**Hand-over after the visit to the pet-shop chain**

They want a mains filter that hangs under water inside aquariums and turtle tanks of up to 120 L. The owners clean it themselves. Volume: 60,000 a year.

- **Water:** take out coarse dirt, house the useful bacteria, and remove colour and medicine residue. 500 L/h with clean media, adjustable to below 300 L/h for small tanks.
- **Outflow:** aimable in every direction near the surface. A 12 mm aquarium pipe must fit in its place. Air on demand through 4/6 mm airline, with a shut-off.
- **Intake:** no opening wider than 2 mm, because of fry and shrimps.
- **Size, everything included:** 260 mm high, 110 mm along the glass, 70 mm out from the glass. At most 500 g dry with cord and plug, as it must stay up when the water is changed.
- **Mains:** 230 V, 50 Hz, flat two-pin plug CEE 7/16, at most 8 W, running day and night. Safe 1 m down, to IEC 60335-2-55, with at least 2 mm of solid insulation between live parts and water. If a snail or gravel jams it, it must come to no harm and run again once cleared.
- **Handling:** the owner sees the dirt from outside, and opens and cleans everything without tools, with at most 40 N. It must not drop open when lifted out full. The mount stays on the glass. It survives 50 N on the top and 20 N on a control.
- **Noise:** bedrooms, so under 35 dB(A) at 1 m.
- **Cost:** 6 euros ex works.

Our shop has a tool room, machining, presses, injection and rubber moulding, extrusion, welding, coil winding, resin casting, foam cutting, printing and assembly. Regular suppliers cover electronics, cords, seals, castings, sheet metal, magnets, ceramics, glass, springs, fasteners and filter media.

**Design reasoning**

## What the tank asks for

500 L/h is 139 cm³/s. The pump makes 3,000 turns a minute without a break, or 1.6 billion a year, with mains voltage a few millimetres from the water. The handling loads are 50 N on the top and 20 N on a control. In a water change the filter hangs in air, still full, at about 8 N.

## Main choices

| Question | Taken | Alternative | Why the alternative loses |
|---|---|---|---|
| Motor | mains synchronous, magnet rotor | 12 V brushless | needs a circuit board and an adapter, against a 6 euro aim |
| Keeping water out | rotor runs wet in a blind well | rotating shaft seal | 1.6 billion turns a year on a seal with mains behind it |
| Pump position | above the media | below them | its 17.4 mm riser would take 238 of the media chamber's 1,540 mm² |
| Coarse foam | upright sheet beside the other media | slab across the canister | 2,200 mm² of face instead of 4,400 mm² |
| Flow setting | vane after the pump | shutter on the intake | deepens the suction in the canister, which draws raw water through its unsealed joints |
| Closures | moulded snaps | screws | need tools |

The body is an oval of 82 × 42 mm, with a clear canister below and the pump head above.

## Three media in one slim canister

Water enters 16 slots low in one end, each 1.6 mm wide. It crosses an 8 mm foam sheet, runs down behind it and passes under a divider. It then rises through 114 mm of coarse-pored foam for the bacteria and a 31 mm carbon cartridge. Feet on the foam holder keep the downward channel open when the foam clogs. The canister is tinted SAN, so the dirt shows. Polycarbonate would be tougher but dearer.

## A pump that starts either way

The impeller is 23 mm across. At 50 rev/s its tips run at 3.6 m/s, and ½ρu² gives 6.5 kPa shut off. I estimate 420 L/h with clean media, short of 500. The outlet mouth alone, about 70 mm², costs 1.4 kPa at that flow, but it makes the jet that stirs the surface. A 25 mm impeller would load the motor (25/23)⁵ = 1.5 times as much, so the outlet must open up first. A wider mouth alone would do little, as the deflector's spigot below it has a bore of only 10 mm, or 79 mm²: the deflector must fit round the pipe socket instead of in it, and the impeller and its 24.6 mm chamber grow only for the rest. A pump test has to fix all these sizes within 8 W, at the cost of a softer jet.

A synchronous motor may start in either direction, so the six blades are straight. A 0.5 mm step in each pole face parks the magnet where the field can kick it. A dog clutch gives the magnet 280° of free travel before it picks up the impeller.

The rotor turns on a 2.5 mm alumina shaft held in rubber bushes, which damp the hum. Water lubricates it. The owner pulls off the pump cover and draws the rotor out by the impeller's hub.

## Mains under water

Two 2,140 Ω coils in series sit on a U-shaped core, potted in epoxy. A jammed rotor can draw at most 230²/4,280 = 12.4 W. A self-resetting 75 °C cut-out on one coil guards against this. A fuse would scrap the potted motor at the first snail.

The case is tall over the coils and low over the poles, which saves resin, weight and cost. Beside the coils lie 1.25 mm of case wall and about 1 mm of epoxy. The bobbins are at least 1.1 mm thick, as only the well's 1.1 mm wall parts the iron core from the water. That leaves each winding 12.1 × 2.8 = 34 mm², of which 5,700 turns of wire, about 0.072 mm thick with its enamel, take 5,700 × 0.072² = 30 mm².

## Aim, flow and air

- **Aim:** the deflector turns in the riser, and an O-ring brakes it. Pulled out, it leaves a 12.3 mm socket for the pipe, with stops above the vane.
- **Flow:** a lever turns the vane through 90°. Shut, the vane leaves 18% of the riser open, so water still cools the motor.
- **Air:** a slider opens a passage to a 0.7 mm jet in the pump's throat, where suction draws the air in. A 5.6 mm socket grips the 4/6 mm airline.

At the lever's stop, 20 N on the paddle bends the 6 × 3 mm arm: 20 N × 19.9 mm / 17 mm³ = 23 MPa, against acetal's yield strength of about 65 MPa.

## Hanging on the glass

Two 30 mm suction cups hold a bracket. The canister's rails drop over its flanges, and the rails' closed tops carry the weight. Two spring fingers only stop the filter from floating off.

## Pieces, materials and processes

At 60,000 a year, moulds pay for every plastic piece.

| Pieces | Material | Process | What it asks of the shape |
|---|---|---|---|
| Canister | SAN | injection moulding, long core, slides | 0.8° draft; windows and slots face the slides |
| Foam holder | SAN | injection moulding | straight pull |
| Head shell, top cover, deflector, pump cover, bottom cap | ABS | injection moulding with slides | even walls; barbs face the slides |
| Air port, bracket | ABS | injection moulding | straight pull |
| Motor case | flame-retardant ABS | injection moulding, one slide | drafted well; ridge for its weld |
| Flow regulator, air slider | acetal | injection moulding | cored thick sections |
| Rotor core | acetal | moulded through the magnet | flange at each end, key |
| Impeller, cartridge cup and lid | PP | injection moulding | straight pull |
| Bobbins | PBT-GF30, flame-retardant | moulded round their pins | draft from the middle |
| 30 laminations | M400-50A, 0.5 mm | progressive die | rounded corners, interlocking dimples |
| Coarse foam; biological foam | open-cell foam; reticulated foam | die-cut; sawn | plain outlines |
| Shaft bushes; cord grommet | EPDM; CR | pressed; injected | small undercuts |
| Suction cups | TPE | injection moulding | slides round the neck |

**Bought:** magnet, shaft, thrust washers, three O-rings, winding wire, terminal pins, cut-out, tape, ferrule, epoxy, carbon, and cord with plug.

## Order of assembly

1. Wind the bobbins, tape on the cut-out and slide both onto the core.
2. Thread, crimp and solder the cord in the upturned case. Lower the stator in, pot and cure.
3. Push the regulator into the head shell, lower the motor in and weld its well to the deck. Add the outlet O-ring.
4. Lay the air O-ring and slider in the top cover and weld the air port over them. Snap the cover on and push in the deflector.
5. Snap the impeller to the rotor, add shaft, washers and bushes, and push all into the well. Snap on the pump cover.
6. Snap the cap into the canister, load the media and clip the canister on.
7. Button the cups into the bracket and slide it on.

## Check against the brief

| Target | Verdict |
|---|---|
| 500 L/h clean | **missed**: about 420 L/h, an estimate |
| Below 300 L/h | to be tested; estimate 230 L/h, and up to 230 × 500/420 = 274 L/h once the pump gives 500 |
| Three kinds of cleaning | met: two foams and carbon |
| Aim, 12 mm pipe | met: turns all round; socket 12.3 mm |
| Air with shut-off | **missed** when throttled, unless the head is just under the surface; otherwise to be tested; see below |
| Intake at most 2 mm | met: 1.6 mm |
| 260 × 110 × 70 mm | met: 230 × 97 × 59.5 mm, with the lever level and the cups unpressed |
| 500 g | met: 410 g |
| 8 W | to be tested; rated 6 W |
| 230 V, 50 Hz, CEE 7/16, day and night | met for mains and plug: two 115 V coils in series, plug bought to type; wear of the rotor's bore and heat in long running to be tested |
| 2 mm solid insulation | met only as drawn: 2.2 mm beside the coils, wall and epoxy together, of which play in bobbin and core can take 0.2 mm, so ribs in the case must centre the coils; by way of the iron core 1.1 mm of bobbin + 1.1 mm of well wall = 2.2 mm, without counting any resin in the gaps between them. A bobbin 0.3 mm thinner would leave only 1.9 mm; the moulding tolerances of both walls are still to be worked out |
| 1 m depth, IEC 60335-2-55, recovery after a jam | to be tested |
| Dirt visible, no tools | met: clear canister; the owner's closures all snap |
| Mount stays on the glass | to be tested; the full filter pulls the upper cup with about 5 N, and with 50 N on the top 5 × 58/8 = 36 N, which may need larger cups |
| Opens within 40 N, holds when full | to be tested; estimate 27 N |
| 20 N on a control | to be tested; 23 MPa in the lever along its swing, but 20 × 23.5 / 9 = 52 MPa when it is pulled toward the glass, and 63 MPa if the pull is at the paddle's tip, too near the yield strength: the arm must be 4 mm thick, for 36 MPa |
| 50 N on the top | to be tested; 0.3 MPa under the deflector, but the bending of cover and deck has to be calculated |
| 35 dB(A) | to be tested |
| 6 euros | not costed; served by the mains motor, snaps, SAN and the stepped case; parts, labour and moulds must be priced before release |

Throttled, the pump's suction is only about 0.7 kPa, or 70 mm of water. The air jet lies 62 mm below the filter's top, so air then comes only with the head just under the surface. A narrower throat would pull harder but cost flow, so I ask the chain: is air at that height enough for small tanks? If not, the shut vane must let through about 270 L/h, still under 300: I estimate the suction then at 70 × (270/230)² = 96 mm, enough for a head 34 mm down.

**Weak spots I accept, but for the bracket fingers**

- The canister's collar and cap have no seals, so a little raw water bypasses the media.
- The lever stands 5 to 15 mm past the head's end.
- Each bracket finger presses with only about 2.5 N, so a knock from below can lift the filter off. A turtle could do that, so this stays open: the fingers must be stiffer or their barbs steeper.
- The moulds' parting lines cross the O-ring faces of the deflector and regulator. Any leak there returns to the tank.

The model below still has the narrow outlet, the 23 mm impeller, the 3 mm lever arm and the weak bracket fingers, and it lacks the ribs that centre the coils. I won't release it until all these are put right, the cost is worked out and the question about air is settled. Its shut vane, too, still leaves only 18% of the riser open, without the larger flow that air may need.

design.py (build123d, millimetres) builds the pieces and their assembly, and ends with product, the parts list, where each made piece names the folder of its shop programs. Its other words: bodies: what moves as one, the first standing still; joins: how the copies of a body hold; joints: a tree, each at 0 in the pose drawn; holds_by: the pair that keeps a setting, or hand, or load; stops: copies that meet at the end of a range; cables: drawn only; order: each copy with the way it comes from, and how far; show: about six seconds of the product at work; stands: false if it is held, hung or bolted down; mounted: what a wall, door or bench holds; in_place: wound, tied or threaded where it sits; yearly: how many are made in a year; spec: the ratings, loads, sizes and flows of such a product. Part 1 of 2:

FILE: design.py
"""Submersible internal aquarium filter: a mains pump head on a clear canister with three media."""

import math
from functools import cache

from build123d import *


HEIGHT = 230
HALF_L, HALF_W, END_R = 41, 21, 17  # the oval section, at the canister's rim
RIM, RIM_LOW, RIM_R = 171.5, 169.5, 470  # the rim sweeps up from the outlet end
DRAFT, FINE_DRAFT, CORNER, PLAY = 0.6, 0.5, 0.5, 0.15
GATE_ROOM = 0.5  # for the vestige of a gate on a face that fits
DIRECTOR_H, DIRECTOR_W, DIRECTOR_ANGLE = 0.4, 0.5, 60  # the ridge that starts an ultrasonic weld, drawn into the piece that it melts into

# Canister; an inset is measured inward from the oval
CAN_DRAFT, CAN_WALL, COLLAR_WALL, COLLAR = 0.8, 1.8, 1.4, 7
FOOT, CAP_FLOOR, PLENUM = 1, 1.6, 7  # tops of the cap's flange, floor and ribs
RIBS, RIB_PITCH, RIB_L = 3, 8, 42
DIVIDER_X, DIVIDER_T, DIVIDER_TOP = -13, 0.9, 163.2
GUIDE_ANGLE = 20
FLUTES, FLUTE_PITCH = 12, 1.2
INLETS, INLET_PITCH, INLET_W, INLET_Z = 8, 3, 1.6, (3.5, 46)
INLET_TIE = 3  # halves the span of the bars between the slots
STUD_Z, STUD_HOLE, STUD, ARCH_W = 8.2, 6, 0.6, 10
CATCH_W, CATCH_Z, CATCH, CATCH_RAMP = 12, (165.8, 168.4), 0.35, 35
RAIL_X, RAIL_Y, RAIL_Z, RAIL_TOP, RAIL_WALL = 14.2, 22.2, (108, 132), 133.8, 1.6  # pocket for the bracket

# Media
PRE_X, PRE_T, PRE_HALF, HOLDER_WALL, HOLDER_LIP = -26.8, 8, 14.1, 1.1, 2.5
PRE_FULL, BIO_FULL = 0.6, 1.2  # the foams are so much larger all round than the holder and the chamber's foot
BIO_EASE_R = 20
HOLDER_LOW, HOLDER_TOP = 3, 160
WINDOW, WINDOW_BAR, WINDOWS, HOLDER_FEET, FEET_Y = (10, 35), 2.4, (2, 4), (25, 85, 145), 12.5
CARTRIDGE_Z, CARTRIDGE_X, LID_H, CUP_FLANGE = (121, 152), -11.9, 4.7, 1.6
GRID_T, GRID_SINK, GRID_PITCH, GRID_HOLE = 1.2, 0.6, 3.4, 2.2

# Head
SEAM, SEAM_INSET, HEAD_WALL = 215, 0.75, 1.5
PANEL_W, PANEL_Z, PANEL_DEPTH = 14.6, (174, 200.5), 0.6
SNAP_X, SNAP_D, SNAP_GAP, SNAP_BAR, TAB_W, TAB_INSET = 17.5, 6.4, 0.5, 1.5, 8, 1.8
GROOVE_Z, GROOVE_STEP, GROOVE_W, GROOVE_X = 180.3, 194, (5.2, 7), 38.3
DOME_X, DOME_TOP, DOME_R = -12, 223.7, 280
COVER_WALL, COVER_R, COVER_DRAFT = 1.7, 1.8, 1.5

# Pump: the blade tips run at 3.6 m/s, for about 6.5 kPa shut off, 460 L/h empty, 420 with clean media and 230 throttled
PUMP_X, CHAMBER_R, DUCT_W, VOLUTE_WALL = 18.5, 12.3, 12, 1.3
PLATE, CHAMBER, DECK, DECK_TOP = 169, 170.5, 177.5, 179.2
PLATE_INSET, LEDGE, SNUG = 3, 0.6, 0.05  # the pump cover seats on a ledge; gaps that part raw from clean water are snug
EYE_D, SPOKES, GRIP_AT, GRIP_D = 14, 3, (0, 11), 9
HOOK_X, HOOK_W, HOOK_T, HOOK_CREST = 35.2, 6, 1.2, 0.7
IMPELLER_D, BLADES, BLADE_H, BLADE_TOP, HUB_D, HUB_TOP = 23, 6, 5.3, 176.5, 8.2, 182.5
STUB_D, ROTOR_FLANGE_D, KEY_L, KEY_W, DOG_ANGLE, DOG_H = 5.2, 9.6, 8, 2, 40, 2.3
SHAFT_D, SHAFT_L, SHAFT_Z, WASHER_D, WASHER_T, END_FLOAT = 2.5, 45, 162.7, 6, 0.5, (0.1, 0.6)
BUSH_D, BUSH_L, BUSH_GRIP, BUSH_FLANGE = 5, 4, 3, 0.8
SQUEEZE = 0.15  # of bushes and grommet, on each face

# Motor: two poles, synchronous at 3000 rpm on 230 V 50 Hz, 6 W
MOTOR_Z, MAGNET_D, MAGNET_L, WELL_D, WELL_WALL = 194.5, 12, 16, 12.8, 1.1
WELL_FOOT, WELL_SEAM = 178.5, 14.2  # height and diameter of the well's weld to the deck
SHEET, SHEETS, LEG_Y, LEG_W, POLE_R, POLE_STEP = 0.5, 30, 7.6, 6.5, 7.9, 0.5
DIMPLE_X, DIMPLE_D, DIMPLE_H = (-25, -9), 2, 0.25  # they interlock the sheets
YOKE_X, BOBBIN_X, POLE_X = -9.6, (-4.4, 10.4), 23.5
BOBBIN_WALL, COIL_BUILD, LUG, PIN_D, PIN_L, PIN_Y = 1.35, 2.8, 2.8, 1, 5, 2.5  # draft and play leave 1.1 of the bobbin's wall
CUT_OUT_SIZE, TAPE_W, TAPE_T = (11, 4.8, 2.3), 9, 0.1
CASE_X, CASE_STEP, CASE_HALF, CASE_NECK, CASE_WALL = -11.2, 12, 17.4, 12.8, 1.25
CASE_TOP, CASE_R, CASE_RIB_Y, RESIN_FACE, VENT_D = 220, 2, 12, 179.5, 1
CORD_AT, CORD_D, CORD_IN, GROMMET_W, SLEEVE_L = (-3.5, 18.5, 213), 6.2, 20, 9, 5
CORD_ANGLE = 30  # the cord leaves aslant, to find room between the head and the tank's glass
FERRULE_IN, FERRULE_D, FERRULE_L, CORD_PINCH = 12, 7.6, 4, 5.6

# Outlet
OUTLET_X, OUTLET_AIM, SEAT = -20, -6, 224.2
CONE_R, CONE_RIM, CONE_TOP, SPOUT_R, SPOUT_TIP, MOUTH_Z = 16.8, 1.1, 228.6, 11.5, 20, (225.4, 228.7)
GRIPS, GRIP_PITCH = 21, 11.25
SPIGOT_D, SPIGOT_BORE, SPIGOT_TIP = 12, 10, 208  # with the deflector pulled out, the socket takes 12 mm aquarium pipe
SPIGOT_LEAD, SPIGOT_LEAD_ANGLE = 1.2, 17  # the tip is led through the O-ring
RISER_D, RISER_BORE, PIPE_STOP, NECK_Z, RISER_TOP, RING_CORD = 17.4, 14, 207, (210.5, 218.5), 220.6, 1.5

# Flow regulator
VALVE_Z, STEM_D, RING_Y, FIN_Y, FIN_T, FIN_GAP = 185.5, 10.2, 9.4, 13.9, 1.6, 3.9
LEVER_Y, LEVER_L, LEVER_W, LEVER_T, LEVER_HUB, PADDLE = 20.5, 36, 6, 3, 7, (10, 8.5)
SWING, STOP_R, TICKS, TICK_R = 90, (9, 11), 5, (14, 18)  # the lever swings evenly about the level, past the head's end

# Air control, measured along its recess from the port
AIR_AT, AIR_ANGLE, AIR_W, AIR_TIP, AIR_SPLIT, AIR_STROKE = (31, 6.7), 25, 12.4, -18.5, -5.7, 2
NAIL_R, NAIL_DEPTH = 3.8, 1.2
AIR_FLOOR, AIR_BORE, TONGUE_W, TONGUE_T, TONGUE_END, TONGUE_LEAD = 211.3, 1.8, 7.4, 1.1, 2.8, 0.3
AIR_RING, AIR_SEAT, TONGUE_LIFT = 2.5, 1.05, 0.1  # a 2.5 x 1.5 O-ring in this seat lifts the tongue against the port
AIR_BASE, NIPPLE_ROOT = 210.1, 209.2  # undersides of the recess and of its boss
PORT_SEAM_X, PORT_SEAM_L = -2.2, 6.2  # middle and length of the port's two welds
SOCKET_D = 5.6  # grips 4/6 mm airline
NIPPLE_D, NIPPLE_L, STANDPIPE_D, DIP_D = 4.2, 4, 6.8, 3.7
JET_Z, JET_D, JET_REACH = 167.8, 0.7, 20  # the jet in the pump's throat holds the air under a tenth of the flow

# Mount
BRACKET_Y, BRACKET_HALF, BRACKET_WALL, BRACKET_FOOT = 32, 11, 1.8, 36
CUPS, CUP_D, CUP_H, CUP_NECK, CUP_HEAD = ((-3, 52), (3, 116)), 30, 6.5, 5.5, 8
KEYHOLE_L, THROAT, FINGER_L, SLIT, LEAD_IN = 7.4, 4.3, 20, 1.8, 1

STACK = SHEET * SHEETS
STACK_ROOM = STACK + 0.6  # the die counts sheets to within half a sheet of the stack's height
COIL_HALF = STACK_ROOM / 2 + BOBBIN_WALL + COIL_BUILD
BOBBIN_HALF = COIL_HALF + 0.25
LOWER_THRUST, UPPER_THRUST = SHAFT_Z + BUSH_GRIP, SHAFT_Z + SHAFT_L - BUSH_GRIP
ROTOR_END, ROTOR_TOP = LOWER_THRUST + WASHER_T + END_FLOAT[0], UPPER_THRUST - WASHER_T - END_FLOAT[1]
WELL_TOP, SPOKE_TOP, SEAT_DEPTH = UPPER_THRUST + BUSH_FLANGE, LOWER_THRUST - BUSH_FLANGE, BUSH_L - BUSH_FLANGE + 0.2
PIN_X = BOBBIN_X[0] - LUG / 2
FREE_TRAVEL = 360 - 2 * DOG_ANGLE
AIR = Pos(*AIR_AT) * Rot(0, 0, AIR_ANGLE)
VALVE = Location(Plane((OUTLET_X, 0, VALVE_Z), x_dir=(-1, 0, 0), z_dir=(0, 1, 0)))
CORD = Pos(*CORD_AT) * Rot(0, 0, CORD_ANGLE)
PUMP = Pos(PUMP_X, 0)
JET_RUN = Vector(AIR_AT) - PUMP.position
JET = Location(Plane((PUMP_X, 0, JET_Z), x_dir=(0, 0, 1), z_dir=JET_RUN))
COVER_GATE = Location(Plane((HALF_L - END_R, 0, 0), x_dir=JET_RUN.cross(Vector(0, 0, 1)))) * Pos(END_R - PLATE_INSET - GATE_ROOM, 0)
HOLDER = Location(Plane((PRE_X, 0, 0), x_dir=(0, 1, 0), z_dir=(1, 0, 0)))
BRACKET = Pos(0, BRACKET_Y, 0) * Rot(90, 0, 0)
SIDE_R = ((HALF_L - END_R) ** 2 + HALF_W**2 - END_R**2) / (2 * (HALF_W - END_R))
SIDES = (1, -1)
UP = (Align.CENTER, Align.CENTER, Align.MIN)


def rise(length, angle):
    return length * math.tan(math.radians(angle))


def can_inset(z):
    return rise(RIM - z, CAN_DRAFT)


@cache
def oval(inset=0):
    """The body's section: two flat arcs and two round ends."""
    k = (SIDE_R - inset) / (SIDE_R - END_R)
    x, y = (HALF_L - END_R) * k, (SIDE_R - HALF_W) * (k - 1)
    with BuildSketch() as section:
        with BuildLine():
            for s in SIDES:
                ThreePointArc((s * x, s * y), (0, s * (HALF_W - inset)), (-s * x, s * y))
                ThreePointArc((s * x, -y), (s * (HALF_L - inset), 0), (s * x, y))
        make_face()
    return section.sketch


def tapered(outline, z0, z1, angle=DRAFT, radius=0):
    """An outline drawn from z0 to z1, its walls leaning in toward z1, where its edge may be rounded."""
    base = Plane((0, 0, z0), x_dir=(1, 0, 0), z_dir=(0, 0, math.copysign(1, z1 - z0)))
    with BuildPart() as body:
        extrude(outline.moved(Pos(0, 0, z0)), abs(z1 - z0), dir=base.z_dir)
        if angle:
            draft(body.faces().filter_by(lambda f: abs(f.normal_at().Z) < 0.5), base, angle)
        if radius:
            fillet(body.faces().sort_by(Axis(base.origin, base.z_dir))[-1].edges(), radius)
    return body.part


def outline(shape, *sizes, at=(0, 0), **options):
    """One plain shape as a sketch."""
    with BuildSketch() as sketch:
        with Locations(at):
            shape(*sizes, **options)
    return sketch.sketch


def box(x, y, z):
    """A block between pairs of limits."""
    return Solid.make_box(*(abs(b - a) for a, b in (x, y, z)), Plane((min(x), min(y), min(z))))


def post(d, z0, z1, at=(0, 0), angle=DRAFT):
    """A round post or hole, d across at z0."""
    return tapered(outline(Circle, d / 2, at=at), z0, z1, angle)


def across(sketch, y0, y1):
    """An outline in x and z, drawn from y0 to y1."""
    return tapered(sketch, -y0, -y1, 0).moved(Rot(90, 0, 0))


def arch(width, z0, z1, x=0):
    """Square at z0 and round at z1."""
    left, right, centre = x - width / 2, x + width / 2, z1 - math.copysign(width / 2, z1 - z0)
    with BuildSketch() as shape:
        with BuildLine():
            ThreePointArc((right, centre), (x, z1), (left, centre))
            Polyline((left, centre), (left, z0), (right, z0), (right, centre))
        make_face()
    return shape.sketch


def turned(*points):
    """A profile of radii and heights, revolved about z."""
    with BuildPart() as body:
        with BuildSketch(Plane.XZ):
            Polygon(*points, align=None)
        revolve(axis=Axis.Z)
    return body.part


def director(seam, z):
    """An energy director that hangs from z; seam(inset) is its centre line, taken so far inward."""
    outer, inner = [tapered(seam(-s * DIRECTOR_W / 2), z, z - DIRECTOR_H, s * DIRECTOR_ANGLE / 2) for s in SIDES]
    return outer - inner


def both(feature):
    """A feature of one side, and its twin half a turn round."""
    return [feature, feature.moved(Rot(0, 0, 180))]


def can_body(inset, z0, z1):
    """The canister's taper, so far inside its outer face."""
    return tapered(oval(inset + can_inset(z1)), z1, z0, CAN_DRAFT)


def head_body(inset, z0, z1):
    """The head's taper, so far inside its outer face."""
    return tapered(oval(inset + SEAM_INSET - rise(SEAM - z0, DRAFT)), z0, z1)


def skirt_body(inset, z0, z1, radius=0):
    """The taper inside the head's skirt, so far inside the pump cover's edge."""
    return tapered(oval(PLATE_INSET + inset - rise(PLATE - z0, DRAFT)), z0, z1, radius=radius)


def above_rim(drop=0):
    return Solid.make_cylinder(RIM_R + drop, 200, Plane((-HALF_L, -100, RIM_LOW + RIM_R), x_dir=(0, 0, 1), z_dir=(0, 1, 0)))


def dome(depth=0):
    return Solid.make_sphere(DOME_R - depth, Plane((DOME_X, 0, DOME_TOP - DOME_R), x_dir=(0, 0, -1), z_dir=(0, 1, 0)))


# Canister and media


@cache
def canister_room():
    with BuildPart() as room:
        add(can_body(CAN_WALL, PLENUM, DECK + 5))
        add(can_body(COLLAR_WALL, DIVIDER_TOP - 5, DECK + 5) & above_rim(COLLAR + PLAY))
        add(tapered(oval(CAN_WALL + can_inset(PLENUM)), PLENUM, 0, -DRAFT))
    return room.part


@cache
def make_canister():
    with BuildPart() as canister:
        add(can_body(0, FOOT, DECK))
        # Rails for the bracket, closed at the top and flared at the mouth
        rails = tapered(outline(Rectangle, 2 * (RAIL_X + RAIL_WALL + 0.3), 12, at=(0, RAIL_Y + RAIL_WALL + 0.3 - 6)), RAIL_TOP, RAIL_Z[0])
        rails -= tapered(outline(Rectangle, 2 * RAIL_X, 12, at=(0, RAIL_Y - 6)), RAIL_Z[1], RAIL_Z[0] - 1, -DRAFT)
        rails -= tapered(outline(Rectangle, 2 * RAIL_X, 12, at=(0, RAIL_Y - 6)), RAIL_Z[0] + 3, RAIL_Z[0] - 1, -20)
        rails -= tapered(outline(Rectangle, 2 * BRACKET_HALF + 0.5, 60), RAIL_TOP + 0.2, RAIL_Z[0] - 1, -DRAFT)
        add(rails)
        add([canister_room(), above_rim()], mode=Mode.SUBTRACT)
        # Divider between the pre-filter and the media chamber
        add(tapered(outline(Rectangle, DIVIDER_T, 50, at=(DIVIDER_X, 0)), DIVIDER_TOP, PLENUM, -FINE_DRAFT) & can_body(1, 0, DECK))
        # Guides for the foam holder
        wall = END_R - CAN_WALL - can_inset(PLENUM)
        guide = extrude(outline(Polygon, (-1.9, 0.5), (0, -1.6), (1.9, 0.5), align=None).moved(Pos(0, wall, PLENUM)),
                        DIVIDER_TOP - PLENUM - 1, dir=(0, rise(1, CAN_DRAFT), 1), mode=Mode.PRIVATE)
        add([guide.moved(Pos(END_R - HALF_L, 0) * Rot(0, 0, a)) for a in (GUIDE_ANGLE, 180 - GUIDE_ANGLE)])
        # Fluted band down each side
        flute = extrude(outline(Polygon, (-0.75, 0.15), (0, -0.3), (0.75, 0.15), align=None).moved(Pos(0, SIDE_R - can_inset(0))),
                        RIM - COLLAR - 0.5, dir=(0, rise(1, CAN_DRAFT), 1), mode=Mode.PRIVATE)
        step = math.degrees(FLUTE_PITCH / SIDE_R)
        for k in range(FLUTES):
            add(both(flute.moved(Pos(0, HALF_W - SIDE_R) * Rot(0, 0, (k - (FLUTES - 1) / 2) * step))), mode=Mode.SUBTRACT)
        # Catch windows in the collar; stud holes with an arch round each
        add(both(box((-CATCH_W / 2 - 0.5, CATCH_W / 2 + 0.5), (17, 25), CATCH_Z)), mode=Mode.SUBTRACT)
        add(both(across(outline(Circle, STUD_HOLE / 2, at=(0, STUD_Z)), 15, 25)), mode=Mode.SUBTRACT)
        top = STUD_Z + ARCH_W / 2
        add(both(across(arch(ARCH_W + 2.2, 0, top + 1.1) - arch(ARCH_W, -1, top), 15, 25) - can_body(0.5, -1, 20)), mode=Mode.SUBTRACT)
        # Inlet slots, low in the narrow end
        with BuildSketch(Plane.YZ.offset(-HALF_L)):
            length = (INLET_Z[1] - INLET_Z[0] - INLET_TIE) / 2
            with Locations((0, sum(INLET_Z) / 2)), GridLocations(INLET_PITCH, length + INLET_TIE, INLETS, 2):
                SlotOverall(length, INLET_W, rotation=90)
        extrude(amount=HALF_L + PRE_X - 3, mode=Mode.SUBTRACT)
    return canister.part


@cache
def make_bottom_cap():
    inset, wall, top = CAN_WALL + can_inset(PLENUM) + SNUG, 1.1, STUD_Z + ARCH_W / 2
    with BuildPart() as cap:
        add(tapered(oval(inset), FOOT, top))
        add(tapered(oval(inset + wall), top, CAP_FLOOR, radius=CORNER), mode=Mode.SUBTRACT)
        # The wall is cut down to leave an arched spring tab on each side
        with BuildSketch(Plane.XZ):
            with Locations((0, PLENUM - 0.1)):
                Rectangle(100, 20, align=(Align.CENTER, Align.MIN))
            with Locations((0, HOLDER_LOW)):
                Rectangle(50, 20, align=(Align.MAX, Align.MIN))
            with Locations((0, CAP_FLOOR)):
                Rectangle(ARCH_W + 2.4, 20, align=(Align.CENTER, Align.MIN))
            add(arch(ARCH_W, 0, top - 0.2), mode=Mode.SUBTRACT)
        extrude(amount=30, both=True, mode=Mode.SUBTRACT)
        add(tapered(oval(can_inset(0)), 0, FOOT))
        # Studs with a lead-in; they are lower toward the tab's root, where it gives least
        y, r = HALF_W - inset, STUD_HOLE / 2 - PLAY
        ramp = tapered(oval(inset - STUD), STUD_Z, STUD_Z + r, 12) + tapered(oval(inset - STUD), STUD_Z, FOOT, 6)
        add(both(across(outline(Circle, r, at=(0, STUD_Z)), y - 0.7, y + 2) & ramp))
        # Ribs that carry the foams, and a dam that shuts off the inlet chamber
        rib = tapered(outline(Rectangle, RIB_L, 1.2, at=(DIVIDER_X + 1 + RIB_L / 2, 0)), FOOT, PLENUM)
        with GridLocations(0, RIB_PITCH, 1, RIBS):
            add(rib)
        add(tapered(outline(Rectangle, 1.3, 24.6, at=(PRE_X + 1, 0)), FOOT, HOLDER_LOW))
    return cap.part


def holder_outline(inset):
    """In y and z; it widens with the canister."""
    low, high = PRE_HALF - inset, PRE_HALF + rise(HOLDER_TOP - HOLDER_LOW, CAN_DRAFT) - inset
    z0, z1 = HOLDER_LOW + inset, HOLDER_TOP - inset
    with BuildSketch() as shape:
        Polygon((-low, z0), (low, z0), (high, z1), (-high, z1), align=None)
        fillet(shape.vertices(), 2 - inset)
    return shape.sketch

@cache
def make_foam_holder():
    """A shallow tray, open toward the inlet; the foam stands out of its sides and seals on the canister."""
    back, middle, height = PRE_T + HOLDER_WALL, (0, (HOLDER_LOW + HOLDER_TOP) / 2), HOLDER_TOP - HOLDER_LOW
    with BuildPart() as holder:
        add(tapered(outline(Rectangle, 2 * HALF_W, height, at=middle), back, 0))
        # Pull tab, which also shuts the way over the foam; all of it is trimmed to the canister and the head's skirt
        add(box((-HALF_W, HALF_W), (HOLDER_TOP - 1, PLATE), (PRE_T, back)))
        room = can_body(CAN_WALL + 2 * SNUG, 0, DIVIDER_TOP - 0.5) + skirt_body(SNUG, HOLDER_TOP, PLATE - 2 * SNUG, 1)
        add(room.moved(HOLDER.inverse()), mode=Mode.INTERSECT)
        add(tapered(outline(Rectangle, 2 * HALF_W, height - 2 * HOLDER_WALL, at=middle), 0, PRE_T - HOLDER_LIP), mode=Mode.SUBTRACT)
        add(tapered(holder_outline(HOLDER_WALL), 0, PRE_T), mode=Mode.SUBTRACT)
        # Windows, and feet under both side rails that keep the downflow channel open as the foam clogs
        with BuildSketch(Plane.XY.offset(PRE_T)):
            with Locations((0, (HOLDER_LOW + HOLDER_TOP) / 2 - 1)), GridLocations(*[size + WINDOW_BAR for size in WINDOW], *WINDOWS):
                RectangleRounded(*WINDOW, 1)
        extrude(amount=HOLDER_WALL, mode=Mode.SUBTRACT)
        for z in HOLDER_FEET:
            reach = DIVIDER_X - DIVIDER_T / 2 - rise(DIVIDER_TOP - z + 5, FINE_DRAFT) - PLAY - PRE_X
            add([tapered(outline(SlotOverall, 8, 1.2, rotation=90, at=(FEET_Y * s, z)), back, reach) for s in SIDES])
    return holder.part


@cache
def make_pre_foam():
    with BuildPart() as foam:
        add(tapered(holder_outline(HOLDER_WALL - PRE_FULL), 0, PRE_T, 0))
    return foam.part


def chamber_outline(inset, x, radius):
    """The oval, cut off at the divider."""
    with BuildSketch() as shape:
        add(oval(inset))
        split(bisect_by=Plane.YZ.offset(x))
        fillet(shape.vertices().group_by(Axis.X)[0], radius)
    return shape.sketch

@cache
def make_bio_foam():
    """Cut straight from reticulated block; the tapering chamber squeezes it."""
    foot = CAN_WALL + can_inset(PLENUM)
    with BuildPart() as foam:
        with BuildSketch(Plane.XY.offset(PLENUM)):
            add(chamber_outline(foot - BIO_FULL, CARTRIDGE_X - 0.4, 2))
            # Each side is eased where it passes the cap's stud
            with GridLocations(0, 2 * (HALF_W - foot - SNUG + BIO_EASE_R), 1, 2):
                Circle(BIO_EASE_R, mode=Mode.SUBTRACT)
        extrude(amount=CARTRIDGE_Z[0] - PLENUM)
    return foam.part


def cartridge_outline(inset):
    return chamber_outline(2.7 + inset, CARTRIDGE_X + inset, 5 - inset)


@cache
def grid():
    """Square holes that keep the carbon in."""
    field = cartridge_outline(4.4).face()
    with BuildSketch() as holes:
        with Locations([p for p in GridLocations(GRID_PITCH, GRID_PITCH, 21, 9).local_locations if field.is_inside(p.position)]):
            Rectangle(GRID_HOLE, GRID_HOLE)
    return holes.sketch


@cache
def cartridge_room():
    return tapered(cartridge_outline(2.35), CARTRIDGE_Z[0] + GRID_T, CARTRIDGE_Z[1] - GRID_SINK - GRID_T, radius=CORNER)


@cache
def make_cartridge_cup():
    low, top = CARTRIDGE_Z
    with BuildPart() as cup:
        add(tapered(cartridge_outline(1), top - CUP_FLANGE, low + GRID_T))
        add(tapered(cartridge_outline(0), top - CUP_FLANGE, top))
        add([cartridge_room(), tapered(cartridge_outline(1.8), top, top - GRID_SINK, radius=0.3)], mode=Mode.SUBTRACT)
        extrude(grid().moved(Pos(0, 0, top)), -3, mode=Mode.SUBTRACT)
        # Energy director along the rim; the lid's wall locates it and hides the flash
        add(director(lambda inset: cartridge_outline(1.8 + inset), low + GRID_T))
    return cup.part


@cache
def make_cartridge_lid():
    low = CARTRIDGE_Z[0]
    with BuildPart() as lid:
        add(tapered(cartridge_outline(0), low + LID_H, low))
        add(tapered(cartridge_outline(1.15), low + LID_H, low + GRID_T), mode=Mode.SUBTRACT)
        extrude(grid().moved(Pos(0, 0, low)), GRID_T, mode=Mode.SUBTRACT)
    return lid.part


def make_carbon():
    with BuildPart() as carbon:
        add(cartridge_room())
    return carbon.part


# Head


def volute(grow):
    # Impeller chamber, widening duct and foot of the riser
    r = RISER_BORE / 2 + 0.2 + grow
    with BuildSketch() as shape:
        with Locations((PUMP_X, 0)):
            Circle(CHAMBER_R + grow)
        with Locations((OUTLET_X, 0)):
            Circle(r)
        w = DUCT_W / 2 + grow
        Polygon((OUTLET_X + 2, 0.5 - r), (PUMP_X - 8, -w), (PUMP_X - 8, w), (OUTLET_X + 2, r - 0.5), align=None)
        if grow:
            with Locations(AIR_AT):
                Circle(0.9 + grow)
    return shape.sketch


def snap_places():
    return [(x * SNAP_X, y) for x in SIDES for y in SIDES]


def gate_flat(inset, z0, z1):
    """What lies beyond the flat on the pump cover's edge, taken so far inside it; the ledge follows it."""
    return tapered(outline(Rectangle, 4, 12, at=(2 - inset, 0)), z0, z1, -DRAFT).moved(COVER_GATE)


@cache
def skirt_room():
    return skirt_body(-SNUG, DIVIDER_TOP - 5, CHAMBER) + (skirt_body(LEDGE, CHAMBER, DECK, CORNER) - gate_flat(LEDGE, CHAMBER, DECK))


@cache
def motor_room():
    with BuildPart() as room:
        add(tapered(oval(SEAM_INSET + HEAD_WALL), SEAM, DECK_TOP, FINE_DRAFT, CORNER))
        # Rebates for the cover's tabs
        rebate = tapered(oval(TAB_INSET - 0.1), SEAM, SEAM - 4.3)
        add([rebate & box((x - TAB_W / 2 - PLAY, x + TAB_W / 2 + PLAY), (-30, 30), (DECK, SEAM)) for x in (SNAP_X, -SNAP_X)])
    return room.part


@cache
def riser_bore():
    return post(RISER_BORE, DECK, NECK_Z[0], (OUTLET_X, 0))


def stop_slots():
    """They run down the riser's neck to the pipe stops."""
    return tapered(outline(Rectangle, 1.3, RISER_BORE - 0.2, at=(OUTLET_X, 0)), PIPE_STOP, RISER_TOP, -FINE_DRAFT)


def standpipe_bore():
    top = NIPPLE_ROOT - 0.3
    return post(NIPPLE_D + SNUG, top, DECK_TOP, AIR_AT, FINE_DRAFT) + post(NIPPLE_D + 1.1, top, top - 1, AIR_AT, 30)


def valve_bore():
    """It widens outward, so that the O-ring is led in unharmed."""
    r = STEM_D / 2 + PLAY
    return turned((0, 0), (r, 0), (r, RING_Y + 2), (r + 0.5, RING_Y + 3.2), (r + 0.5, 45), (0, 45)).moved(VALVE)


def snap_rings(inset):
    """The grooves round the four snap points."""
    rings = [across(outline(Circle, SNAP_D / 2, at=(x, SEAM)) - outline(Circle, SNAP_D / 2 - SNAP_GAP, at=(x, SEAM)), 15 * s, 25 * s) for x, s in snap_places()]
    return [ring - head_body(inset, SEAM - 5, SEAM + 5) for ring in rings]


@cache
def make_shell():
    outlet = (OUTLET_X, 0)
    with BuildPart() as shell:
        add(head_body(0, DIVIDER_TOP, SEAM) & above_rim())
        chamfer(shell.faces().sort_by(Axis.Z)[-1].edges(), 0.3)
        add(can_body(COLLAR_WALL + PLAY, DIVIDER_TOP - 5, DECK) & above_rim(COLLAR))
        # A collar on the back, whose ends stop the flow lever
        with BuildSketch(mode=Mode.PRIVATE) as collar:
            Circle(STOP_R[1])
            Circle(STOP_R[0], mode=Mode.SUBTRACT)
            add(outline(Rectangle, 30, 30, at=(15 - LEVER_W / 2, 15 - LEVER_W / 2)).moved(Rot(0, 0, -SWING / 2)), mode=Mode.SUBTRACT)
        add(tapered(collar.sketch, LEVER_Y - 4.5, LEVER_Y + LEVER_T, FINE_DRAFT).moved(VALVE))
        add([skirt_room(), motor_room()], mode=Mode.SUBTRACT)
        # Groove down the end, narrower at its foot
        add(tapered(outline(RectangleRounded, 6, GROOVE_W[1] + 2.8, 1, at=(GROOVE_X + 1.3, 0)), DECK_TOP, SEAM, FINE_DRAFT) & head_body(1, DECK, SEAM))
        for width, z in zip(GROOVE_W, (GROOVE_Z, GROOVE_STEP)):
            add(tapered(outline(Rectangle, 8, width + 0.4, at=(GROOVE_X + 4, 0)), SEAM, z), mode=Mode.SUBTRACT)
        # Arched panel, and the canister's catch with a ramp each way, on each side
        panel = tapered(arch(PANEL_W + 1.8, PANEL_Z[0] - 0.9, PANEL_Z[1] + 0.9), HALF_W, HALF_W - 2, 50).moved(Rot(90, 0, 0))
        add(both(panel - head_body(PANEL_DEPTH, RIM, SEAM)), mode=Mode.SUBTRACT)
        crest, z = oval(COLLAR_WALL + can_inset(CATCH_Z[1]) - CATCH), CATCH_Z[1] - CATCH / rise(1, CATCH_RAMP)
        catch = tapered(crest, z, CATCH_Z[0], 17) + tapered(crest, z, z + 1, CATCH_RAMP)
        add(both(catch & box((-CATCH_W / 2, CATCH_W / 2), (HALF_W - 2.5, HALF_W), (DIVIDER_TOP, RIM))))
        # Windows of the round snap points
        for x, s in snap_places():
            add(across(outline(Circle, SNAP_D / 2, at=(x, SEAM)), 16.5 * s, 25 * s) & box((-30, 30), (-30, 30), (DECK, SEAM - SNAP_BAR)), mode=Mode.SUBTRACT)
        add(snap_rings(0.25), mode=Mode.SUBTRACT)
        # Volute under the deck, with holes for the motor's well and the pump cover's hooks
        add(tapered(volute(VOLUTE_WALL), DECK, CHAMBER))
        add([tapered(volute(0), CHAMBER, DECK), well_hole()], mode=Mode.SUBTRACT)
        add(both(box((HOOK_X - 2.1, HOOK_X + PLAY), (-HOOK_W / 2 - 0.2, HOOK_W / 2 + 0.2), (DECK, DECK_TOP))), mode=Mode.SUBTRACT)
        # Riser with the regulator's boss, a neck for the deflector and a seat for a 12 x 1.5 O-ring
        add(post(RISER_D, DECK_TOP, RISER_TOP, outlet, FINE_DRAFT))
        r = STEM_D / 2 + 1.7
        boss = across(arch(2 * r, DECK, VALVE_Z + r, OUTLET_X), 0, FIN_Y)
        add(boss & tapered(outline(Rectangle, 2 * r + 0.02, 2 * (FIN_Y - 1.2), at=outlet), DECK_TOP, VALVE_Z + 10))
        add([riser_bore(), valve_bore(), post(SPIGOT_D + 0.3, *NECK_Z, outlet, -FINE_DRAFT), post(SPIGOT_D + 2.5, NECK_Z[1], RISER_TOP, outlet)], mode=Mode.SUBTRACT)
        # Two ribs stop a pipe that is pushed in
        ribs = tapered(outline(Rectangle, 1.2, RISER_BORE + 1, at=outlet), PIPE_STOP, PIPE_STOP - 8)
        add(ribs - post(SPIGOT_BORE, PIPE_STOP, PIPE_STOP - 8, outlet, -15))
        add(stop_slots(), mode=Mode.SUBTRACT)
        # Flow scale on the round end, beside the lever
        for k in range(TICKS):
            tick = box(TICK_R, (-0.35, 0.35), (5, 25)).moved(VALVE * Rot(0, 0, SWING * (k / (TICKS - 1) - 0.5)))
            add(tick - head_body(0.3, RIM, SEAM), mode=Mode.SUBTRACT)
        # Standpipe for the air; it dips into the pump cover, where its half-open end faces the jet
        add([post(STANDPIPE_D, NIPPLE_ROOT - 0.3, DECK_TOP, AIR_AT, -FINE_DRAFT), post(DIP_D, CHAMBER, JET_Z - 1.6, AIR_AT, FINE_DRAFT)])
        add([standpipe_bore(), post(AIR_BORE - 0.2, DECK_TOP, JET_Z - 1.6, AIR_AT, -FINE_DRAFT)], mode=Mode.SUBTRACT)
        add(box((-2, AIR_BORE / 2), (-3, 3), (0, JET_RUN.length)).moved(JET), mode=Mode.SUBTRACT)
        # Notch for the cord's grommet
        add(cord_notch(), mode=Mode.SUBTRACT)
    return shell.part


def cord_notch(grow=0, y0=14, y1=25):
    half = GROMMET_W / 2 + grow
    return across(arch(2 * half, half, -half), -20, 20).moved(CORD) & box((-30, 30), (y0, y1), (DECK, HEIGHT))


def cord_hole(d):
    return across(outline(Circle, d / 2), -CORD_IN, SLEEVE_L + 1)


@cache
def cover_body(inset=0):
    """The domed cover, so far inside its outer face."""
    with BuildPart() as body:
        add(tapered(oval(SEAM_INSET + inset), SEAM, HEIGHT, COVER_DRAFT) & dome(inset))
        fillet(body.faces().filter_by(GeomType.SPHERE).edges(), max(COVER_R - inset, CORNER))
    return body.part


def air_slot(grow=0):
    """The recess of the air control, round at its inner end."""
    return arch(AIR_W + 2 * grow, -15, grow - AIR_TIP).moved(Rot(0, 0, 90))


def air_well(grow=0):
    """Where the recess may reach below the seam."""
    return tapered(oval(SEAM_INSET + HEAD_WALL + 0.2 - grow), SEAM, DECK) & box((-50, GROOVE_X - 1.7 + grow), (-30, 30), (DECK, SEAM))


@cache
def make_cover():
    outlet = (OUTLET_X, 0)
    with BuildPart() as cover:
        add(cover_body())
        add(cover_body(COVER_WALL), mode=Mode.SUBTRACT)
        # Seat for the deflector; underneath it keeps the O-ring in the riser
        add([post(20, DOME_TOP - 1, SEAT, outlet), post(RISER_D - 0.6, DOME_TOP - 1, RISER_TOP + PLAY, outlet)])
        add(post(SPIGOT_D + 1.4, SEAT, RISER_TOP, outlet), mode=Mode.SUBTRACT)
        # Recess for the air control
        housing = tapered(air_slot(1.35), DOME_TOP, AIR_BASE).moved(AIR)
        add([housing & cover_body(1), housing & air_well()])
        tip = NIPPLE_ROOT - NIPPLE_L
        add([post(STANDPIPE_D + 0.6, AIR_BASE, NIPPLE_ROOT, AIR_AT), post(NIPPLE_D, NIPPLE_ROOT, tip + 1, AIR_AT, FINE_DRAFT),
             post(NIPPLE_D - rise(2 * (NIPPLE_L - 1), FINE_DRAFT), tip + 1, tip, AIR_AT, 25)])
        recess = tapered(air_slot(), AIR_FLOOR, HEIGHT, -DRAFT).moved(AIR)
        add([recess & box((0, 50), (-30, 30), (SEAM, HEIGHT)), recess & air_well(-1.1)], mode=Mode.SUBTRACT)
        add(post(AIR_RING + 2 * RING_CORD + 0.1, AIR_FLOOR, AIR_FLOOR - AIR_SEAT, AIR_AT), mode=Mode.SUBTRACT)
        add(post(AIR_BORE, AIR_FLOOR, tip, AIR_AT, FINE_DRAFT), mode=Mode.SUBTRACT)
        # Tabs, each with a barb that is the lower half of a round snap point
        band = tapered(oval(TAB_INSET), SEAM, SEAM - 4) + tapered(oval(TAB_INSET), SEAM, HEIGHT, COVER_DRAFT)
        band = (band & dome(1)) - tapered(oval(TAB_INSET + 1.15), SEAM - 4, HEIGHT)
        top = SEAM - SNAP_BAR - PLAY
        ramp = tapered(oval(TAB_INSET - 0.5), top, SEAM - SNAP_D / 2, 20) - tapered(oval(TAB_INSET + 0.5), DECK, SEAM, 0)
        for x, s in snap_places():
            add(band & box((x - TAB_W / 2, x + TAB_W / 2), (12 * s, 25 * s), (DECK, HEIGHT)))
            add(across(outline(Circle, SNAP_D / 2 - SNAP_GAP, at=(x, SEAM)), 15 * s, 25 * s) & ramp)
        add([*snap_rings(0.5), cord_notch()], mode=Mode.SUBTRACT)
        # Ribs that bear on the motor's free end
        for s in SIDES:
            add(tapered(outline(Rectangle, 5, 1.4, at=(CASE_X + 4, CASE_RIB_Y * s)), DOME_TOP - 1.2, CASE_TOP))
    return cover.part


@cache
def make_air_port():
    top = DOME_TOP - ((AIR_AT[0] - DOME_X) ** 2 + AIR_AT[1] ** 2) / (2 * DOME_R)
    stop, r = AIR_FLOOR + TONGUE_T + 1.1, SOCKET_D / 2
    with BuildPart() as port:
        add(tapered(air_slot(-0.05), AIR_FLOOR, HEIGHT))
        add((cover_body() + air_well(-1.2)).moved(AIR.inverse()), mode=Mode.INTERSECT)
        split(bisect_by=Plane(Pos(AIR_SPLIT, 0, AIR_FLOOR) * Rot(0, 90 + DRAFT, 0)))
        # Flared socket that grips 6 mm airline
        with BuildSketch(Plane.XZ):
            with BuildLine():
                flare = ThreePointArc((r, top - 1.3), (r + 0.85, top - 0.2), (r + 2.3, top + 0.7))
                Polyline(flare @ 1, (r + 2.4, HEIGHT), (0, HEIGHT), (0, AIR_FLOOR), (1.4, AIR_FLOOR), (1.4, stop), (r - 0.05, stop), flare @ 0)
            make_face()
        revolve(axis=Axis.Z, mode=Mode.SUBTRACT)
        # Channel for the slider's tongue
        add(box((AIR_SPLIT - 1, TONGUE_END + 0.2), (-TONGUE_W / 2 - PLAY, TONGUE_W / 2 + PLAY), (AIR_FLOOR, AIR_FLOOR + TONGUE_T + TONGUE_LIFT)), mode=Mode.SUBTRACT)
        # An energy director under each foot, which seats as a stop; the horn bears under the recess's floor
        for s in SIDES:
            seam = outline(Rectangle, PORT_SEAM_L, DIRECTOR_W, at=(PORT_SEAM_X, s * (AIR_W + TONGUE_W) / 4))
            add(tapered(seam, AIR_FLOOR, AIR_FLOOR - DIRECTOR_H, DIRECTOR_ANGLE / 2))
    return port.part


def slider_hollow():
    plan = arch(AIR_W - 3.2, 2 - AIR_SPLIT, -AIR_TIP - AIR_STROKE - 2.6).moved(Rot(0, 0, 90))
    return tapered(plan, AIR_FLOOR, HEIGHT) & dome(1.8).moved(AIR.inverse())


def slider_relief():
    """Beside the tongue's root; it clears the port's gate."""
    plan = outline(Rectangle, 3, 4, at=(AIR_SPLIT - GATE_ROOM - SNUG, -TONGUE_W / 2), align=(Align.MIN, Align.MAX))
    return tapered(plan, AIR_FLOOR, AIR_FLOOR + 2.7)


@cache
def make_air_slider():
    tip = AIR_TIP + AIR_STROKE
    nail_notch = outline(Circle, NAIL_R, at=(tip + NAIL_DEPTH - NAIL_R, 0))
    with BuildPart() as slider:
        add(tapered(arch(AIR_W - 0.4, -AIR_SPLIT, -tip).moved(Rot(0, 0, 90)) - nail_notch, AIR_FLOOR, HEIGHT))
        add(dome(0.3).moved(AIR.inverse()), mode=Mode.INTERSECT)
        # A nail in this groove opens it, and one in the notch at its tip shuts it
        add(box((AIR_SPLIT - 1, AIR_SPLIT + 1), (-AIR_W, AIR_W), (AIR_FLOOR, HEIGHT)) - dome(1.3).moved(AIR.inverse()), mode=Mode.SUBTRACT)
        # Cored from below, with a gate tongue whose bevel rides up on the O-ring
        add([slider_hollow(), slider_relief()], mode=Mode.SUBTRACT)
        add(box((AIR_SPLIT - 1, TONGUE_END), (-TONGUE_W / 2, TONGUE_W / 2), (AIR_FLOOR, AIR_FLOOR + TONGUE_T)))
        chamfer(slider.edges().group_by(Axis.X)[-1].filter_by(Axis.Z), 1.2)
        chamfer(slider.edges().group_by(Axis.X)[-1].sort_by(Axis.Z)[0], TONGUE_LEAD)
    return slider.part


@cache
def deflector_mouth():
    """The flat channel that spreads the jet."""
    r, (low, high) = SPOUT_R - 1.1, MOUTH_Z
    with BuildPart() as mouth:
        with BuildSketch(Plane.XY.offset(low - 1)):
            Circle(r)
            Polygon((r, 0), (-r, 0), (-r - 0.25, -22), (r + 0.25, -22), align=None)
        extrude(amount=6)
        with BuildSketch(Plane.YZ):
            Polygon((-22, low - 0.05), (r + 1, low + 0.25), (r + 1, high - 0.25), (-22, high + 0.05), align=None)
        extrude(amount=15, both=True, mode=Mode.INTERSECT)
    return mouth.part

@cache
def make_deflector():
    rim, tip, r = SEAT + CONE_RIM, SPIGOT_TIP, SPIGOT_D / 2
    with BuildPart() as deflector:
        add(turned((0, SEAT), (CONE_R, SEAT), (CONE_R - 0.05, rim), (SPOUT_R + 1, CONE_TOP), (0, CONE_TOP)))
        # Grip grooves round the back of the cone
        skin = turned((CONE_R - 0.8, rim), (CONE_R + 1, rim), (CONE_R + 1, HEIGHT), (SPOUT_R + 0.2, HEIGHT), (SPOUT_R + 0.2, CONE_TOP))
        groove = skin & box((-0.45, 0.45), (0, 20), (SEAT, HEIGHT))
        add([groove.moved(Rot(0, 0, (k - (GRIPS - 1) / 2) * GRIP_PITCH)) for k in range(GRIPS)], mode=Mode.SUBTRACT)
        # Flat spout, whose lip overhangs the mouth
        with BuildPart() as spout:
            add(tapered(arch(2 * SPOUT_R + 0.4, -25, SPOUT_R + 0.2), SEAT + 0.3, HEIGHT, 2))
            add(turned((0, SEAT), (CONE_R - 0.7, SEAT), (SPOUT_TIP, HEIGHT), (0, HEIGHT)), mode=Mode.INTERSECT)
            fillet(spout.faces().sort_by(Axis.Z)[-1].edges(), 0.35)
        # Spigot with a lead-in and two barbed fingers, which let go at a pull
        nose = r - rise(SPIGOT_LEAD, SPIGOT_LEAD_ANGLE)
        add(turned((0, tip), (nose, tip), (r, tip + SPIGOT_LEAD), (r, SEAT), (0, SEAT)))
        barb = turned((r - 0.5, tip), (nose, tip), (r + 0.55, NECK_Z[0] - 0.9), (r + 0.55, NECK_Z[0] - 0.6), (r - 0.5, NECK_Z[0] + 0.45))
        add(barb & box((-10, 10), (-2, 2), (tip, SEAT)))
        add([box((-10, 10), (2 * s, 3.1 * s), (tip, NECK_Z[1] - 0.8)) for s in SIDES], mode=Mode.SUBTRACT)
        add([post(SPIGOT_BORE, tip, MOUTH_Z[0] + 1, angle=FINE_DRAFT), deflector_mouth()], mode=Mode.SUBTRACT)
    return deflector.part


@cache
def make_regulator():
    # A vane on a stem along z; shut, it leaves 18% of the riser open
    r, ring, root, top = STEM_D / 2, STEM_D / 2 + PLAY - 0.8 * RING_CORD, FIN_GAP - 0.2, LEVER_Y + LEVER_T
    fin = FIN_Y - FIN_T / 2 - 0.3, FIN_Y + FIN_T / 2 + 0.3
    with BuildPart() as regulator:
        # The stem has a groove for its O-ring, and one for the motor case's fin
        add(turned((0, 6.9), (r, 7), (r, RING_Y - 1.05), (ring, RING_Y - 1.05), (ring, RING_Y + 1.05), (r, RING_Y + 1.05), (r, fin[0]), (root, fin[0]),
                   (root, fin[1]), (r, fin[1]), (r, FIN_Y + 2), (r + 0.5, FIN_Y + 2.5), (r + 0.5, LEVER_Y), (0, LEVER_Y)))
        with BuildSketch(Plane.YZ):
            Circle(RISER_BORE / 2 - 0.35)
            Rectangle(STEM_D - 0.1, 20, mode=Mode.INTERSECT)
            Rectangle(STEM_D - 0.1, 7, align=(Align.CENTER, Align.MIN))
        extrude(amount=0.8, both=True)
        # Lever, with a finger paddle that turns away from the tank's glass
        arm = tapered(outline(SlotOverall, LEVER_L, LEVER_W, at=(LEVER_L / 2, 0)), LEVER_Y, top, radius=0.8)
        paddle = tapered(outline(SlotOverall, PADDLE[0], 2.2, at=(LEVER_L - PADDLE[0] / 2 - 0.5, 0)), LEVER_Y, LEVER_Y - PADDLE[1], radius=0.8)
        add([post(2 * LEVER_HUB, LEVER_Y, top), *[part.moved(Rot(0, 0, SWING / 2)) for part in (arm, paddle)]])
        add(post(4.6, top, 8.6), mode=Mode.SUBTRACT)
    return regulator.part

# Pump and motor


def bush_seat():
    """Its mouth, at z = 0, leads the bush in; it is deeper than the bush, which seats on its flange."""
    r = BUSH_D / 2
    return turned((0, 0), (r + 0.6, 0), (r, -0.8), (r - 0.03, -SEAT_DEPTH), (0, -SEAT_DEPTH))


def air_jet():
    """From the outside, across the standpipe's end, into the pump's throat."""
    step = EYE_D / 2 + 1
    return turned((0, step - 2), (JET_D / 2, step - 2), (JET_D / 2, step), (AIR_BORE / 2 - 0.1, step + 0.5), (AIR_BORE / 2, JET_REACH), (0, JET_REACH)).moved(JET)


@cache
def make_pump_cover():
    pump, seat = (PUMP_X, 0), SPOKE_TOP - SEAT_DEPTH
    with BuildPart() as cover:
        add(skirt_body(0, PLATE, CHAMBER) - gate_flat(0, PLATE, CHAMBER))
        # Lip round the volute
        add(tapered(volute(VOLUTE_WALL + 1.15), CHAMBER, CHAMBER + 3))
        add(tapered(volute(VOLUTE_WALL + SNUG), CHAMBER, CHAMBER + 3, -DRAFT), mode=Mode.SUBTRACT)
        # Inlet throat, with a socket for the standpipe and a jet from it
        add([post(EYE_D + 2.8, PLATE, seat, pump), post(DIP_D + 2.4, PLATE, JET_Z - 2.8, AIR_AT)])
        duct = tapered(outline(Rectangle, JET_RUN.length, AIR_BORE + 1.9, at=(JET_RUN.length / 2, 0)), PLATE, JET_Z - 1.9)
        add(duct.moved(Location(Plane(PUMP.position, x_dir=JET_RUN))))
        add([post(EYE_D, SPOKE_TOP, z, pump, -DRAFT) for z in (seat, CHAMBER)], mode=Mode.SUBTRACT)
        add([post(DIP_D + SNUG, CHAMBER, JET_Z - 1.7, AIR_AT, FINE_DRAFT), post(DIP_D + 0.6, CHAMBER, CHAMBER - 1, AIR_AT, 25), air_jet()], mode=Mode.SUBTRACT)
        # Three spokes carry the seat of the lower bush
        add(post(BUSH_D + 2.4, SPOKE_TOP, seat - 1.1, pump))
        spoke = tapered(outline(Rectangle, 5, 1.3, at=(EYE_D / 2 - 1.8, 0)), SPOKE_TOP, seat)
        add([spoke.moved(PUMP * Rot(0, 0, a)) for a in range(0, 360, 360 // SPOKES)])
        add(bush_seat().moved(Pos(PUMP_X, 0, SPOKE_TOP)), mode=Mode.SUBTRACT)
        # Baffle from skirt to skirt, which the suction presses on the divider
        x, low = DIVIDER_X - DIVIDER_T / 2 - SNUG, DIVIDER_TOP - 3
        baffle = outline(Polygon, (x + 0.07, PLATE), (x - 1.45, PLATE), (x - 1.35, low), (x - 0.5, low), (x, low + 2), align=None)
        add(across(baffle, -HALF_W, HALF_W) & tapered(oval(PLATE_INSET), PLATE, low, FINE_DRAFT, 1.5))
        # Hollow finger grip that keeps the cartridge down
        tip = CARTRIDGE_Z[1] - GRID_SINK + 0.2
        add(post(GRIP_D, PLATE, tip, GRIP_AT))
        add(post(GRIP_D - 2.8, tip, PLATE, GRIP_AT), mode=Mode.SUBTRACT)
        # Hooks whose ramps draw it onto its ledge, and let go with a firm pull
        with BuildSketch(Plane.XZ):
            Polygon((HOOK_X - HOOK_T - 0.1, CHAMBER), (HOOK_X, CHAMBER), (HOOK_X, DECK_TOP - 0.15), (HOOK_X + 0.65, DECK_TOP + 0.35),
                    (HOOK_X + 0.65, DECK_TOP + HOOK_CREST), (HOOK_X - 0.2, DECK_TOP + 2.6), (HOOK_X - HOOK_T + 0.1, DECK_TOP + 2.6), align=None)
            mirror(about=Plane.YZ)
        hooks = extrude(amount=HOOK_W, both=True, mode=Mode.PRIVATE)
        add(hooks & tapered(outline(Rectangle, 2 * HALF_L, HOOK_W), CHAMBER, DECK_TOP + 3))
    return cover.part


def case_body(inset, z0=DECK_TOP):
    """Tall over the coils and the cord, low over the poles; so far inside its outer face."""
    side = [(CASE_X, CASE_HALF), (CASE_STEP, CASE_HALF), (CASE_STEP + 3, CASE_NECK), (POLE_X + 1.8, CASE_NECK)]
    with BuildSketch() as plan:
        Polygon(*[(x, -y) for x, y in side], *side[::-1], align=None)
        fillet(plan.vertices(), CASE_R)
        if inset:
            offset(amount=-inset)
    body = tapered(plan.sketch, DECK_TOP, CASE_TOP - inset, FINE_DRAFT) & box((-30, 30), (-30, 30), (z0, HEIGHT))
    return body - tapered(outline(Rectangle, 30, 50, at=(CASE_STEP - inset + 15, 0)), WELL_TOP + CASE_WALL - inset, HEIGHT, -FINE_DRAFT)


def well_outside():
    """Its wall is thinnest beside the iron at the foot of the stack."""
    low = MOTOR_Z - STACK / 2
    return post(WELL_D + 2 * WELL_WALL + rise(4 * (WELL_TOP - low), FINE_DRAFT), WELL_TOP, WELL_FOOT, (PUMP_X, 0), FINE_DRAFT)


def well_hole():
    """In the deck: a step locates the well's mouth, which is welded to the ledge below it."""
    return post(WELL_SEAM + WELL_WALL, DECK_TOP, WELL_FOOT, (PUMP_X, 0)) + post(WELL_SEAM - WELL_WALL + 0.2, WELL_FOOT, DECK, (PUMP_X, 0))


@cache
def case_room(z0=DECK_TOP):
    iron, roof = MOTOR_Z + STACK / 2, CASE_TOP - CASE_WALL
    with BuildPart() as room:
        add(case_body(CASE_WALL, z0))
        add(well_outside(), mode=Mode.SUBTRACT)
        # Three ribs that the stack rests on while the resin is poured
        add([tapered(outline(Rectangle, 1.2, 3, at=(PUMP_X, (CASE_NECK - 2) * s)), WELL_TOP, iron) for s in SIDES], mode=Mode.SUBTRACT)
        add(tapered(outline(Rectangle, 3, 1.3, at=(YOKE_X + 0.8, 0)), roof, iron, FINE_DRAFT), mode=Mode.SUBTRACT)
        # A fork that pinches the cord clear of coils and roof; the ferrule bears on it
        fork = tapered(outline(Rectangle, CORD_PINCH + 5, 1.4, at=(0, 0.7 - FERRULE_IN)), roof - CORD_AT[2], -2)
        add((fork - across(arch(CORD_PINCH, -3, CORD_D / 2), -CORD_IN, 0)).moved(CORD), mode=Mode.SUBTRACT)
    return room.part


@cache
def make_motor_case():
    """It is potted upside down, so that the cord lies at the bottom of the pour."""
    pump, roof = (PUMP_X, 0), WELL_TOP + CASE_WALL
    with BuildPart() as case:
        add([case_body(0), post(WELL_D + 3.4, DECK_TOP, roof, pump, FINE_DRAFT)])
        add(case_room(), mode=Mode.SUBTRACT)
        # Rotor well, the seat of the upper bush, and a vent that lets trapped air out
        add([well_outside(), post(BUSH_D + 2.4, roof, WELL_TOP + SEAT_DEPTH + 1, pump)])
        add([post(WELL_D, WELL_TOP, DECK, pump, -FINE_DRAFT), bush_seat().moved(Pos(PUMP_X, 0, WELL_TOP) * Rot(180, 0, 0))], mode=Mode.SUBTRACT)
        add(post(VENT_D, roof, WELL_TOP, (PUMP_X + WELL_D / 2 - 1, 0), -DRAFT), mode=Mode.SUBTRACT)
        # Energy director round the well's mouth; the horn bears on the deck, 1 mm below it
        add(director(lambda inset: outline(Circle, WELL_SEAM / 2 - inset, at=pump), WELL_FOOT))
        # Fin that keeps the regulator in
        x = OUTLET_X + FIN_GAP
        add(tapered(outline(Rectangle, CASE_X + 0.8 - x, FIN_T, at=((CASE_X + 0.8 + x) / 2, FIN_Y)), DECK_TOP, VALVE_Z + STEM_D, FINE_DRAFT))
        add(cord_notch(), mode=Mode.SUBTRACT)
    return case.part


@cache
def stator_outline():
    """A U about the rotor's axis; the step in each pole face parks the magnet so that it starts."""
    length = POLE_X - YOKE_X
    with BuildSketch() as shape:
        with Locations((YOKE_X + length / 2 - PUMP_X, 0)):
            RectangleRounded(length, 2 * LEG_Y + LEG_W, 0.8)
        with Locations((BOBBIN_X[0] - PUMP_X, 0)):
            RectangleRounded(length, 2 * LEG_Y - LEG_W, 0.3, align=(Align.MIN, Align.CENTER), mode=Mode.SUBTRACT)
        Circle(POLE_R, mode=Mode.SUBTRACT)
        for s in SIDES:
            add(outline(Circle, POLE_R + POLE_STEP) & outline(Rectangle, 10, 10, at=(5 * s, 5 * s)), mode=Mode.SUBTRACT)
    return shape.sketch


DIMPLES = [(x, LEG_Y * s) for x in DIMPLE_X for s in SIDES]


def dimple_pegs():
    return [post(DIMPLE_D + 0.02, SHEET, SHEET + DIMPLE_H, at, 0) for at in DIMPLES]


@cache
def make_lamination():
    with BuildPart() as lamination:  # the strip is sold with its insulating coat
        extrude(stator_outline(), SHEET)
        # Half-sheared dimples: the die presses each sheet's pegs into the pits of the next
        add([post(DIMPLE_D, 0, DIMPLE_H, at, 0) for at in DIMPLES], mode=Mode.SUBTRACT)
        add(dimple_pegs())
    return lamination.part


def round_leg(grow, x0, x1):
    """The stator leg's section, grown all round, from x0 to x1."""
    with BuildPart() as body:
        with BuildSketch(Plane.YZ.offset(x0)):
            RectangleRounded(LEG_W + 2 * grow, STACK_ROOM + 2 * grow, grow)
        extrude(amount=x1 - x0)
    return body.part


def bobbin_envelope():
    x0, x1 = BOBBIN_X
    with BuildPart() as body:
        add(round_leg(BOBBIN_WALL, x0, x1))
        for x in (x0, x1 - BOBBIN_WALL):
            with BuildSketch(Plane.YZ.offset(x)):
                RectangleRounded(2 * LEG_Y - 0.2, 2 * BOBBIN_HALF, 3)
            extrude(amount=BOBBIN_WALL)
        add(box((x0 - LUG, x0 + 0.5), (-PIN_Y - 1.5, PIN_Y + 1.5), (BOBBIN_HALF - LUG, BOBBIN_HALF)))
    return body.part
